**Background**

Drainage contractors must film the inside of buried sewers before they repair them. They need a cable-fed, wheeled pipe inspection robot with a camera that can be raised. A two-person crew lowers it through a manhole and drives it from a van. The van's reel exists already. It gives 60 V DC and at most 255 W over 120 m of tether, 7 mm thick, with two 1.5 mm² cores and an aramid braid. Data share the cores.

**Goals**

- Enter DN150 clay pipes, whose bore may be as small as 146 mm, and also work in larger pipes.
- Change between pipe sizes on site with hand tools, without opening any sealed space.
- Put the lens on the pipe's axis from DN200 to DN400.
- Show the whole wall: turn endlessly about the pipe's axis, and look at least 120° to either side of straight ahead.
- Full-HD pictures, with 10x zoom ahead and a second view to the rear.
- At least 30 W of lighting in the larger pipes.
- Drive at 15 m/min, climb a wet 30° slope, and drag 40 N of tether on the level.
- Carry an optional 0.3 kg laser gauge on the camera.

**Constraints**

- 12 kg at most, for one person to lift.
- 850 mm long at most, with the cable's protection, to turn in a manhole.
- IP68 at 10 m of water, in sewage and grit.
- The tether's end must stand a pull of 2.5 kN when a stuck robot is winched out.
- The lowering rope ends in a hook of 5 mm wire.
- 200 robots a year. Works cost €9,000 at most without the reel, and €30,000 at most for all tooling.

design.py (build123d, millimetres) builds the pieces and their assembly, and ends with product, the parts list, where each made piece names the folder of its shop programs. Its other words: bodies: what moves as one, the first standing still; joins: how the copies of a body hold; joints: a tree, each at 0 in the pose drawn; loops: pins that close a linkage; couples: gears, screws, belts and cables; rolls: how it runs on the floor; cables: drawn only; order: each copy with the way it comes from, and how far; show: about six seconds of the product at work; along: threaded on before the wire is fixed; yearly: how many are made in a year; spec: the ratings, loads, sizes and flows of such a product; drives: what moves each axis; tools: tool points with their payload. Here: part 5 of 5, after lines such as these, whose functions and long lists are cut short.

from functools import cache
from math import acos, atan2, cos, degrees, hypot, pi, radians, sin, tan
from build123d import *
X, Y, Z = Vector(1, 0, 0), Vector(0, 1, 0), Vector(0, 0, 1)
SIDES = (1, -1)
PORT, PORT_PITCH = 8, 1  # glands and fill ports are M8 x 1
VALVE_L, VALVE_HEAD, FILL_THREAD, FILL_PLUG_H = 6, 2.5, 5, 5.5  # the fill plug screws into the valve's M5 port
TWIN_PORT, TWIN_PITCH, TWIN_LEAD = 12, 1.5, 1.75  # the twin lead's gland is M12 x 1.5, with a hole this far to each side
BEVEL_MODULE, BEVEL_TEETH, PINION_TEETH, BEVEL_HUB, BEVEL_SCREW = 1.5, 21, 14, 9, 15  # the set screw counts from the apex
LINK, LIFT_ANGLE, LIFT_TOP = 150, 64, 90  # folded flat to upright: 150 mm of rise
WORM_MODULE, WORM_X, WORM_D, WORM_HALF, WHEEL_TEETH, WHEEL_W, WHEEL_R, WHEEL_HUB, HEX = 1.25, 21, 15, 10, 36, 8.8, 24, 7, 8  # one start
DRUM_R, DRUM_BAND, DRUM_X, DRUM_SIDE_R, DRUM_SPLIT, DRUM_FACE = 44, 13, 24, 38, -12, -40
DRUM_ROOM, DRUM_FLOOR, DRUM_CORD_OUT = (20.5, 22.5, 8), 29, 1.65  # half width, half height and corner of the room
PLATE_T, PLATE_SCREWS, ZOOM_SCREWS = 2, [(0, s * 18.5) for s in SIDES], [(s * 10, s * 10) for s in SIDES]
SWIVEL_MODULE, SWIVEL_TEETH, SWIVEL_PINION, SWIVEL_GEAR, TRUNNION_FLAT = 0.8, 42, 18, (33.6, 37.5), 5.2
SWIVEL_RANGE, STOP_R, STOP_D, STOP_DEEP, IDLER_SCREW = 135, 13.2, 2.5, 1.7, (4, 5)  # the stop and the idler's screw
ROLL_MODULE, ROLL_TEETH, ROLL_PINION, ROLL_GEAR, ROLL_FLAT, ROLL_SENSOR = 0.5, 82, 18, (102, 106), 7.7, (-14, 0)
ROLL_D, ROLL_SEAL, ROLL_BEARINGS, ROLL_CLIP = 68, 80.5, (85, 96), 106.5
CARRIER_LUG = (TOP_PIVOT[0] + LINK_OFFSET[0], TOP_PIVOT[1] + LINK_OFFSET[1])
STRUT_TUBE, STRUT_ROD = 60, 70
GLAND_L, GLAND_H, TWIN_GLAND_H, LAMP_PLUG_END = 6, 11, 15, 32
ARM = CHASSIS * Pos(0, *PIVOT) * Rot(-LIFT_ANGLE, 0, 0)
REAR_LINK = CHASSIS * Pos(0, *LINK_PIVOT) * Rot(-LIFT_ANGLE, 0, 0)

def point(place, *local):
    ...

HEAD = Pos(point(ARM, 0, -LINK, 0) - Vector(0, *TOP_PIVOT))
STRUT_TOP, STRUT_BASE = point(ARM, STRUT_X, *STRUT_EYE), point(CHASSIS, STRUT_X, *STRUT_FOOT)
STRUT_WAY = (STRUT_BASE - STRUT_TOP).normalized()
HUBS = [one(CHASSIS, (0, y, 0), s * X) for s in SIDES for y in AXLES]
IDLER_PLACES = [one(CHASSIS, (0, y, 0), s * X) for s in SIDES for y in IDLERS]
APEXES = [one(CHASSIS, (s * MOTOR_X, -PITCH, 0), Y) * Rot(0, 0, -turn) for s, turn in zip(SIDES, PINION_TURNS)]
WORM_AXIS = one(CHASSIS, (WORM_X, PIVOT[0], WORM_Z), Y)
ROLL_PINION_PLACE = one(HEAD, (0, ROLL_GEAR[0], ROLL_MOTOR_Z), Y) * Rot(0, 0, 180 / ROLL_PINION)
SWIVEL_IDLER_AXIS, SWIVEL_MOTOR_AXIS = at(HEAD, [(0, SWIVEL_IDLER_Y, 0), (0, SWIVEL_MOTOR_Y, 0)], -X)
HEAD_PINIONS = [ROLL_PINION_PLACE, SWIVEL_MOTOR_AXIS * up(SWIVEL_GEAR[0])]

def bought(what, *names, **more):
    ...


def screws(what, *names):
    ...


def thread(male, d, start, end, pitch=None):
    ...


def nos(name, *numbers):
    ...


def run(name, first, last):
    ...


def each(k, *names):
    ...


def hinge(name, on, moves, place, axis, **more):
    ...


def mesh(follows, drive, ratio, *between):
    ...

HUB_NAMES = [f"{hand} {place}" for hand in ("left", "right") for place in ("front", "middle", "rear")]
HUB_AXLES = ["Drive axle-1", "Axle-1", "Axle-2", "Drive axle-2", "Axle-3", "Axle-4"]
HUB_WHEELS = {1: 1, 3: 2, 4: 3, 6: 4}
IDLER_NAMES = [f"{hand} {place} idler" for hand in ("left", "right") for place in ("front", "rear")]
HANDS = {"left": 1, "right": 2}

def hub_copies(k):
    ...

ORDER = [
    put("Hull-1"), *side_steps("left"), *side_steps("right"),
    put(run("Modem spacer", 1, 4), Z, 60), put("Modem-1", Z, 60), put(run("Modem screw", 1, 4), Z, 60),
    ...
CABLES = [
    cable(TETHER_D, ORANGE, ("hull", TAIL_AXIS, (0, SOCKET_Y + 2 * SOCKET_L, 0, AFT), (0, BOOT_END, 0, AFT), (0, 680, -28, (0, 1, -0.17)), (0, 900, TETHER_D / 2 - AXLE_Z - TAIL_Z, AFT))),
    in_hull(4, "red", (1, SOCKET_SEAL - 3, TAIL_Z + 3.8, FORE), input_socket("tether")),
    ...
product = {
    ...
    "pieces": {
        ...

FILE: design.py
        **bought("stainless shoulder screw 4 x 5, M3", "Idler screw", material="stainless steel", finish="stainless steel", threads=[thread(True, 3, (0, 0, -IDLER_SCREW[1]), (0, 0, -IDLER_SCREW[1] - 4))]),
        # Wheel nuts and the lock screws of camera and lamp ring are undone on site, and only greased.
        **screws("ISO4762 M1.6x4", "Head motor screw"), **screws("ISO4762 M2x5", "Head board screw", "Pivot cap screw"), **screws("ISO4762 M2x6", "Bezel screw"),
        **screws("ISO4762 M2.5x5", "Camera plate screw", "Lamp screw"), **screws("ISO4762 M2.5x6", "Cheek cover screw", "Motor plate screw"), **screws("ISO4762 M2.5x8", "Hood front screw"),
        **screws("ISO4762 M2.5x10", "Lamp cap screw"), **screws("ISO4762 M2.5x12", "Cheek end screw"), **screws("ISO4762 M2.5x16", "Hood rear screw"),
        **screws("ISO4762 M3x6", "Board screw", "Modem screw"), **screws("ISO4762 M3x8", "Cover screw", "Motor screw"),
        **screws("ISO4762 M3x10", "Rim screw", "Lid screw", "Cheek screw"), **screws("ISO4762 M3x12", "Mount screw", "Roll housing screw", "Rear housing screw", "Foot screw", "Drum screw"),
        **screws("ISO4762 M3x16", "Worm housing screw"), **screws("ISO4762 M3x20", "Converter screw"), **screws("ISO4762 M4x12", "Socket screw"), **screws("ISO4762 M4x14", "Tail screw"),
        **screws("ISO10642 M2x5", "Camera screw", "Arm cover screw", "Hood plate screw"), **screws("ISO10642 M2x6", "Lift motor screw"), **screws("ISO10642 M4x10", "Tow plate screw"),
        **screws("ISO10642 M3x6", "Hub screw"), **screws("ISO10642 M2.5x6", "Arm side screw"),
        **screws("ISO7380 M3x4", "Test plug", "Rear side screw"), **screws("ISO7380 M3x8", "Rail screw", "Clamp screw"), **screws("ISO7380 M6x10", "Rail bolt"),
        **screws("ISO4026 M2x2.5", "Head set screw"), **screws("ISO4026 M3x3", "Hub plug", "Worm set screw"), **screws("ISO4026 M3x5", "Bevel set screw"),
        **screws("ISO4026 M3x6", "Lamp set screw"), **screws("ISO4026 M4x4", "Guard set screw"), **screws("ISO4026 M4x16", "Camera lock screw"),
        **bought("cable gland M8 x 1 with O-ring, IP68, for 3.5 to 5 mm", "Gland", material="stainless steel", finish="stainless steel", threads=[thread(True, PORT, (0, 0, 0), (0, 0, -GLAND_L), PORT_PITCH)]),
        **bought("cable gland M12 x 1.5 with O-ring and insert for 2 x 2.5 mm, IP68", "Twin gland", material="stainless steel", finish="stainless steel",
                 threads=[thread(True, TWIN_PORT, (0, 0, 0), (0, 0, -GLAND_L), TWIN_PITCH)]),
        **bought("M8 panel socket with O-ring, 6 poles, 30 V 1.5 A, IP68", "Lamp socket", material="stainless steel", finish="stainless steel",
                 threads=[thread(True, PORT, (0, 0, 0), (0, 0, -5), PORT_PITCH), thread(True, PORT, (0, 0, 10), (0, 0, 3), PORT_PITCH)]),
        **bought("M8 blind parking receptacle with O-ring, IP68", "Parking socket", material="stainless steel", finish="stainless steel", threads=[thread(True, PORT, (0, 0, 0), (0, 0, -5), PORT_PITCH)]),
        **bought("M8 cable plug moulded onto its twin lead, 6 poles, 30 V 1.5 A, IP68", "Lamp plug", finish="black plastic", grams=6, threads=[thread(False, PORT, (0, 0, 4), (0, 0, 10), PORT_PITCH)]),
        **bought("keyed bulkhead plug 12.4 mm with D shank, potted, 12 poles, 30 V 2 A", "Camera plug", finish="black plastic", grams=1),
        **bought("keyed feed-through socket 12.4 mm with D shank, potted, 12 poles, 30 V 2 A", "Camera socket", finish="black plastic", grams=1),
        **bought("stainless gas fill valve M8 x 1 with hexagon head and M5 port", "Fill valve", material="stainless steel", finish="stainless steel",
                 threads=[thread(True, PORT, (0, 0, 0), (0, 0, -VALVE_L), PORT_PITCH), thread(False, FILL_THREAD, (0, 0, VALVE_HEAD), (0, 0, -3))]),
        **bought("keyed socket insert 20 mm, sealed, 4 poles, 100 V 8 A", "Tether socket", finish="black plastic", grams=9),
        **bought("keyed plug insert 14 mm with flange and lug, 4 poles, 100 V 8 A", "Tether plug", finish="black plastic", grams=5),
        **bought("power-line modem module with Ethernet switch, 36 to 72 V, 3 W", "Modem", finish="#1c4a8c plastic", grams=32),
        **bought("DC/DC quarter brick, 18 to 75 V in, 24 V out, 240 W", "Converter", finish="black plastic", grams=75),
        **bought("10x zoom IP camera block, 2.1 MP, 12 V 4 W", "Zoom camera", finish="black plastic", grams=85, threads=[thread(False, 2, (x, DRUM_FLOOR - PLATE_T, z), (x, DRUM_FLOOR - PLATE_T - 5, z)) for x, z in ZOOM_SCREWS]),
        **bought("miniature IP camera, 2.1 MP, 12 V 1 W", "Rear camera", finish="black plastic", grams=6),
        **bought("stepped window of toughened glass 40.7 x 28.7 x 5.8 with 2 W demisting film", "Window", material="glass", finish="#10161a glass"),
        **bought("sapphire window 11 x 1.5", "Rear window", material="glass", finish="clear"),
        **bought("toughened glass 7.9 x 1.5", "Rear LED window", material="glass", finish="clear"),
        **bought("toughened glass 29.6 x 16.6 x 1.5", "Lamp glass", material="glass", finish="clear"),
        **bought("LED reflector 12.5 mm", "Reflector", material="PC", finish="chrome"),
        **bought("white LED lamp 5 mm, 12 V 20 mA", "Rear LED", material="PC", finish="clear"),
        **bought("green LED 3 mm, 2 V 5 mA", "Indicator", material="PC", finish="#3fe08a plastic"),
        **bought("magnetic angle sensor module 12 x 12, 3.3 V", "Angle sensor", finish="green plastic", grams=1),
        **bought("Hall switch 4 mm, 3.3 V", "Roll switch", finish="black plastic"),
        **bought("MAGNET 4x2", "Magnet"),
        **bought("NdFeB disc magnet 4 x 2, magnetised across its diameter", "Angle magnet", material="steel", finish="nickel"),
    },
    "bodies": {
        "hull": ["Hull-1"],
        **{name: hub_copies(k) for k, name in enumerate(HUB_NAMES, 1)},
        **{name: each(k, "Idler gear", "Idler bearing outer") for k, name in enumerate(IDLER_NAMES, 1)},
        **{f"{hand} pinion": each(n, "Wheel motor shaft", "Bevel pinion") + run("Pinion bearing inner", 2 * n - 1, 2 * n) for hand, n in HANDS.items()},
        "worm": each(1, "Worm", "Worm set screw", "Lift motor shaft", "Worm front bearing inner", "Worm rear bearing inner"),
        "arm": each(1, "Lift arm", "Arm cover", "Lift shaft", "Magnet holder", "Worm wheel", "Angle magnet", "Pivot pin") + run("Arm cover screw", 1, 4) + nos("Arm side screw", 1, 2) + nos("Cross pin", 1, 2) + ["Link pin-3"],
        "link": each(1, "Lift link", "Cable clamp", "Clamp sleeve") + nos("Clamp screw", 1, 2) + nos("Link bush", 1, 2),
        "spring tube": ["Gas spring tube-1"],
        "spring rod": ["Gas spring rod-1"],
        "carrier": each(1, "Carrier", "Hood", "Hood gasket", "Head motor", "Roll switch", "Roll housing", "Roll gasket", "Roll seal", "Slip ring stator", "Lamp housing", "Lamp gasket", "Lamp face", "Indicator",
                        "Hood plate", "Roll V-ring", "Pinion bush", "Parking socket", "Lamp socket", "Lamp plug") + each(3, "Fill valve", "Valve O-ring", "Fill plug", "Fill O-ring") + run("Hood plate screw", 1, 4) + run("Hood front screw", 1, 4)
        + [copy for name in ("Pivot cap", "Hood rear screw", "Head motor screw", "Roll bearing outer", "Lamp set screw", "Camera dowel") for copy in nos(name, 1, 2)]
        + run("Pivot cap screw", 1, 6) + run("Roll housing screw", 1, 4) + nos("Gland", 3, 4) + run("Ring LED board", 1, 4) + run("Lamp glass", 3, 6) + run("Reflector", 5, 12) + run("Lamp screw", 1, 10) + ["Link pin-2"],
        "roll pinion": each(1, "Roll pinion", "Head motor shaft", "Head set screw"),
        "fork": each(1, "Fork base", "Roll shaft", "Roll gear", "Roll circlip", "Slip ring rotor", "Camera socket", "Camera plug", "Camera O-ring", "Camera key", "Magnet", "Head board", "Idler screw", "Cheek liner")
        + each(2, "Head motor", "Fill valve", "Valve O-ring", "Fill plug", "Fill O-ring", "Angle sensor") + nos("Head motor screw", 3, 4)
        + [copy for name in ("Roll bearing inner", "Base O-ring", "Cheek", "Cheek gasket", "Cheek cover", "Cheek end screw", "Test plug", "Test plug washer", "Cap gasket", "Lamp cap", "Cheek LED board", "Lamp glass",
                             "Head board screw", "Swivel bearing outer", "Trunnion sleeve", "Camera lock screw", "Lamp lead liner", "Cross lead liner") for copy in nos(name, 1, 2)]
        + run("Cheek dowel", 1, 4) + run("Cheek screw", 1, 8) + run("Cheek cover screw", 1, 12) + run("Lamp cap screw", 1, 4) + run("Reflector", 1, 4),
        "swivel pinion": ["Swivel pinion-1", *each(2, "Head motor shaft", "Head set screw")],
        "swivel idler": ["Swivel idler-1"],
        "drum": each(1, "Lens drum", "Drum cap", "Drum O-ring", "Trunnion liner", "Window O-ring", "Window", "Bezel", "Zoom camera", "Camera plate", "Swivel gear", "Stop pin") + ["Angle magnet-2"]
        + run("Drum screw", 1, 4) + run("Bezel screw", 1, 4)
        + [copy for name in ("Camera screw", "Camera plate screw", "Swivel bearing inner", "Trunnion O-ring", "Trunnion circlip") for copy in nos(name, 1, 2)],
    },
    "joins": [
        *[join for k, shaft in enumerate(HUB_AXLES, 1) for join in (
            [f"Hull bearing outer-{k}", "Hull-1", "press"], *[[copy, f"Gear cover-{(k + 2) // 3}", "press"] for copy in each(k, "Cover bearing outer", "Axle seal", "Axle V-ring")],
            [f"Cover bearing inner-{k}", shaft, "press"], [f"Hull bearing inner-{k}", shaft, "press"], [f"Drive pin-{k}", shaft, "press"], [f"Axle clip-{k}", shaft, "snap"])],
        *[join for k in range(1, 5) for join in (
            [*each(k, "Idler bearing outer", "Idler gear"), "press"], [*each(k, "Idler bearing inner", "Idler pin"), "press"],
            [f"Pinion bearing outer-{k}", "Motor mount-1", "press"], [f"Pinion bearing inner-{k}", f"Bevel pinion-{(k + 1) // 2}", "press"], [f"Cheek dowel-{k}", "Fork base-1", "press"],
            [*each(k, "Small tyre", "Small rim"), "overmould"], [*each(k, "Large tyre", "Large rim"), "overmould"])],
        *[join for n in (1, 2) for join in (
            [f"Link bush-{n}", "Lift link-1", "press"], [f"Cross pin-{n}", "Lift arm-1", "press"], [f"Camera dowel-{n}", "Roll housing-1", "press"],
            [f"Rear housing dowel-{n}", "Rear housing-1", "press"], [f"Rear LED-{n}", "Rear housing-1", "glue"], [f"Rear LED window-{n}", "Rear housing-1", "glue"],
            [f"Swivel bearing inner-{n}", "Lens drum-1", "press"], [f"Trunnion circlip-{n}", "Lens drum-1", "snap"],
            [f"Roll bearing outer-{n}", "Roll housing-1", "press"], [f"Roll bearing inner-{n}", "Roll shaft-1", "press"], [*each(n, "Cheek LED board", "Cheek"), "glue"],
            *[[*each(n, name, "Cheek"), "press"] for name in ("Swivel bearing outer", "Trunnion sleeve", "Lamp lead liner", "Cross lead liner")])],
        *[join for k in range(1, 5) for join in ([f"Ring LED board-{k}", "Lamp housing-1", "glue"], [f"Lamp glass-{k + 2}", "Lamp face-1", "glue"])],
        *[[f"Reflector-{2 * k - n}", board, "glue"] for k, board in enumerate(run("Cheek LED board", 1, 2) + run("Ring LED board", 1, 4), 1) for n in (1, 0)],
        *[[*each(1, a, b), how] for a, b, how in (
            ("Stop pin", "Swivel gear", "press"), ("Worm front bearing outer", "Worm housing", "press"), ("Worm rear bearing outer", "Worm housing", "press"),
            ("Worm front bearing inner", "Worm", "press"), ("Worm rear bearing inner", "Worm", "press"), ("Pivot pin", "Lift arm", "press"), ("Gas spring pin", "Lid", "press"),
            ("Lift bush", "Lid", "press"), ("Wet lift bush", "Lid", "press"), ("Lift seal", "Lid", "press"), ("Clamp sleeve", "Cable clamp", "press"), ("Plug key", "Plug shell", "glue"),
            ("Roll seal", "Roll housing", "press"), ("Roll V-ring", "Roll housing", "press"), ("Pinion bush", "Roll housing", "press"), ("Camera key", "Roll shaft", "press"),
            ("Trunnion liner", "Lens drum", "press"), ("Roll circlip", "Roll shaft", "snap"), ("Input board", "Converter", "solder"),
            ("Cheek liner", "Cheek", "press"), ("Sensor lead liner", "Worm housing", "press"), ("Tether plug", "Plug shell", "glue"), ("Tether anchor", "Plug shell", "glue"), ("Potting", "Tether anchor", "glue"),
            ("Boot", "Plug shell", "glue"), ("Rear camera", "Rear housing", "glue"), ("Rear window", "Rear housing", "glue"),
            ("Angle sensor", "Lid", "glue"), ("Magnet holder", "Lift shaft", "glue"), ("Angle magnet", "Magnet holder", "glue"), ("Magnet", "Roll gear", "glue"), ("Roll switch", "Carrier", "glue"),
            ("Camera socket", "Roll shaft", "glue"), ("Camera plug", "Fork base", "glue"), ("Indicator", "Lamp face", "glue"))],
        ["Angle magnet-2", "Lens drum-1", "glue"], ["Angle sensor-2", "Cheek cover-2", "glue"],
    ],
    "joints": [
        *[hinge(name, "hull", name, place.position, X) for name, place in zip(HUB_NAMES + IDLER_NAMES, HUBS + IDLER_PLACES)],
        *[hinge(f"{hand} pinion", "hull", f"{hand} pinion", place.position, Y) for hand, place in zip(HANDS, APEXES)],
        hinge("lift", "hull", "arm", ARM.position, -X, range=[-LIFT_ANGLE, LIFT_TOP - LIFT_ANGLE]),
        hinge("worm", "hull", "worm", WORM_AXIS.position, Y),
        hinge("link", "hull", "link", REAR_LINK.position, -X),
        hinge("carrier pivot", "arm", "carrier", point(ARM, 0, -LINK, 0), X),
        hinge("spring eye", "arm", "spring tube", STRUT_TOP, X),
        {"name": "spring stroke", "type": "slide", "on": "spring tube", "moves": "spring rod", "at": list(STRUT_TOP + STRUT_WAY * STRUT_TUBE), "axis": list(STRUT_WAY), "range": [-19, 11]},
        hinge("camera roll", "carrier", "fork", point(HEAD, 0, ROLL_BEARINGS[0], 0), Y),
        hinge("roll pinion", "carrier", "roll pinion", ROLL_PINION_PLACE.position, Y),
        hinge("camera swivel", "fork", "drum", HEAD.position, X, range=[-SWIVEL_RANGE, SWIVEL_RANGE]),
        hinge("swivel idler", "fork", "swivel idler", point(SWIVEL_IDLER_AXIS, 0, 0, SWIVEL_GEAR[0]), X),
        hinge("swivel pinion", "fork", "swivel pinion", HEAD_PINIONS[1].position, X),
    ],
    "loops": [
        {"between": ["link", "carrier"], "at": list(point(HEAD, 0, *CARRIER_LUG)), "axis": list(X)},
        {"between": ["spring rod", "hull"], "at": list(STRUT_BASE), "axis": list(X)},
    ],
    "couples": [
        *[couple for hand, n in HANDS.items() for couple in (
            mesh(f"{hand} pinion", f"{hand} front", -SIDES[n - 1] * BEVEL_TEETH / PINION_TEETH, *each(n, "Bevel pinion", "Bevel gear")),
            mesh(f"{hand} front idler", f"{hand} front", -1, f"Idler gear-{2 * n - 1}", f"Axle gear-{3 * n - 2}"),
            mesh(f"{hand} middle", f"{hand} front idler", -1, f"Axle gear-{3 * n - 1}", f"Idler gear-{2 * n - 1}"),
            mesh(f"{hand} rear idler", f"{hand} middle", -1, f"Idler gear-{2 * n}", f"Axle gear-{3 * n - 1}"),
            mesh(f"{hand} rear", f"{hand} rear idler", -1, f"Axle gear-{3 * n}", f"Idler gear-{2 * n}"))],
        mesh("worm", "lift", WHEEL_TEETH, "Worm-1", "Worm wheel-1"),
        mesh("roll pinion", "camera roll", -ROLL_TEETH / ROLL_PINION, "Roll pinion-1", "Roll gear-1"),
        mesh("swivel idler", "camera swivel", -1, "Swivel idler-1", "Swivel gear-1"),
        mesh("swivel pinion", "swivel idler", -SWIVEL_TEETH / SWIVEL_PINION, "Swivel pinion-1", "Swivel idler-1"),
    ],
    # Peaks are what the bridges' current limits give. The gas spring's help, up to 2.6 N m, isn't counted
    "drives": [
        *[{"joint": f"{hand} front", "by": each(n, "Wheel motor", "Wheel motor shaft"), "rated": 3, "peak": 4.6, "speed": 483} for hand, n in HANDS.items()],
        {"joint": "lift", "by": each(1, "Lift motor", "Lift motor shaft"), "rated": 8, "peak": 11.5, "speed": 6.5},
        {"joint": "camera roll", "by": each(1, "Head motor", "Head motor shaft"), "rated": 0.6, "peak": 1, "speed": 45},
        {"joint": "camera swivel", "by": each(2, "Head motor", "Head motor shaft"), "rated": 0.3, "peak": 0.5, "speed": 60},
    ],
    "tools": [{"on": "Drum cap-1", "at": list(point(HEAD, 0, DRUM_FACE, 0)), "payload_kg": 0.3}],  # an allowance for the optional laser gauge
    "rolls": {"along": list(-Y), "wheels": [[HUB_NAMES[k - 1], f"Large tyre-{w}"] for k, w in HUB_WHEELS.items()]},
    "cables": CABLES,
    "order": ORDER,
    "show": [
        {"move": {"lift": -LIFT_ANGLE}, "seconds": 1.2},
        {"move": {"roll": 300}, "seconds": 1.3, "steady": True},
        {"light": True, "seconds": 0.3},
        {"move": {"lift": LIFT_TOP - LIFT_ANGLE}, "seconds": 1.3},
        {"move": {"camera swivel": -90}, "seconds": 0.7},
        {"move": {"camera roll": 360}, "seconds": 1.8},
        {"move": {"camera swivel": 0, "lift": 0}, "seconds": 0.8},
    ],
    # Hull, roll unit and camera are each charged with dry gas to 1.2 bar, more than 10 m of water.
    "spec": {"grams": 10000, "volts": 60, "watts": 255, "ip": 68, "loads": [{"in": "Hull-1", "bar": 1.2}]},
}
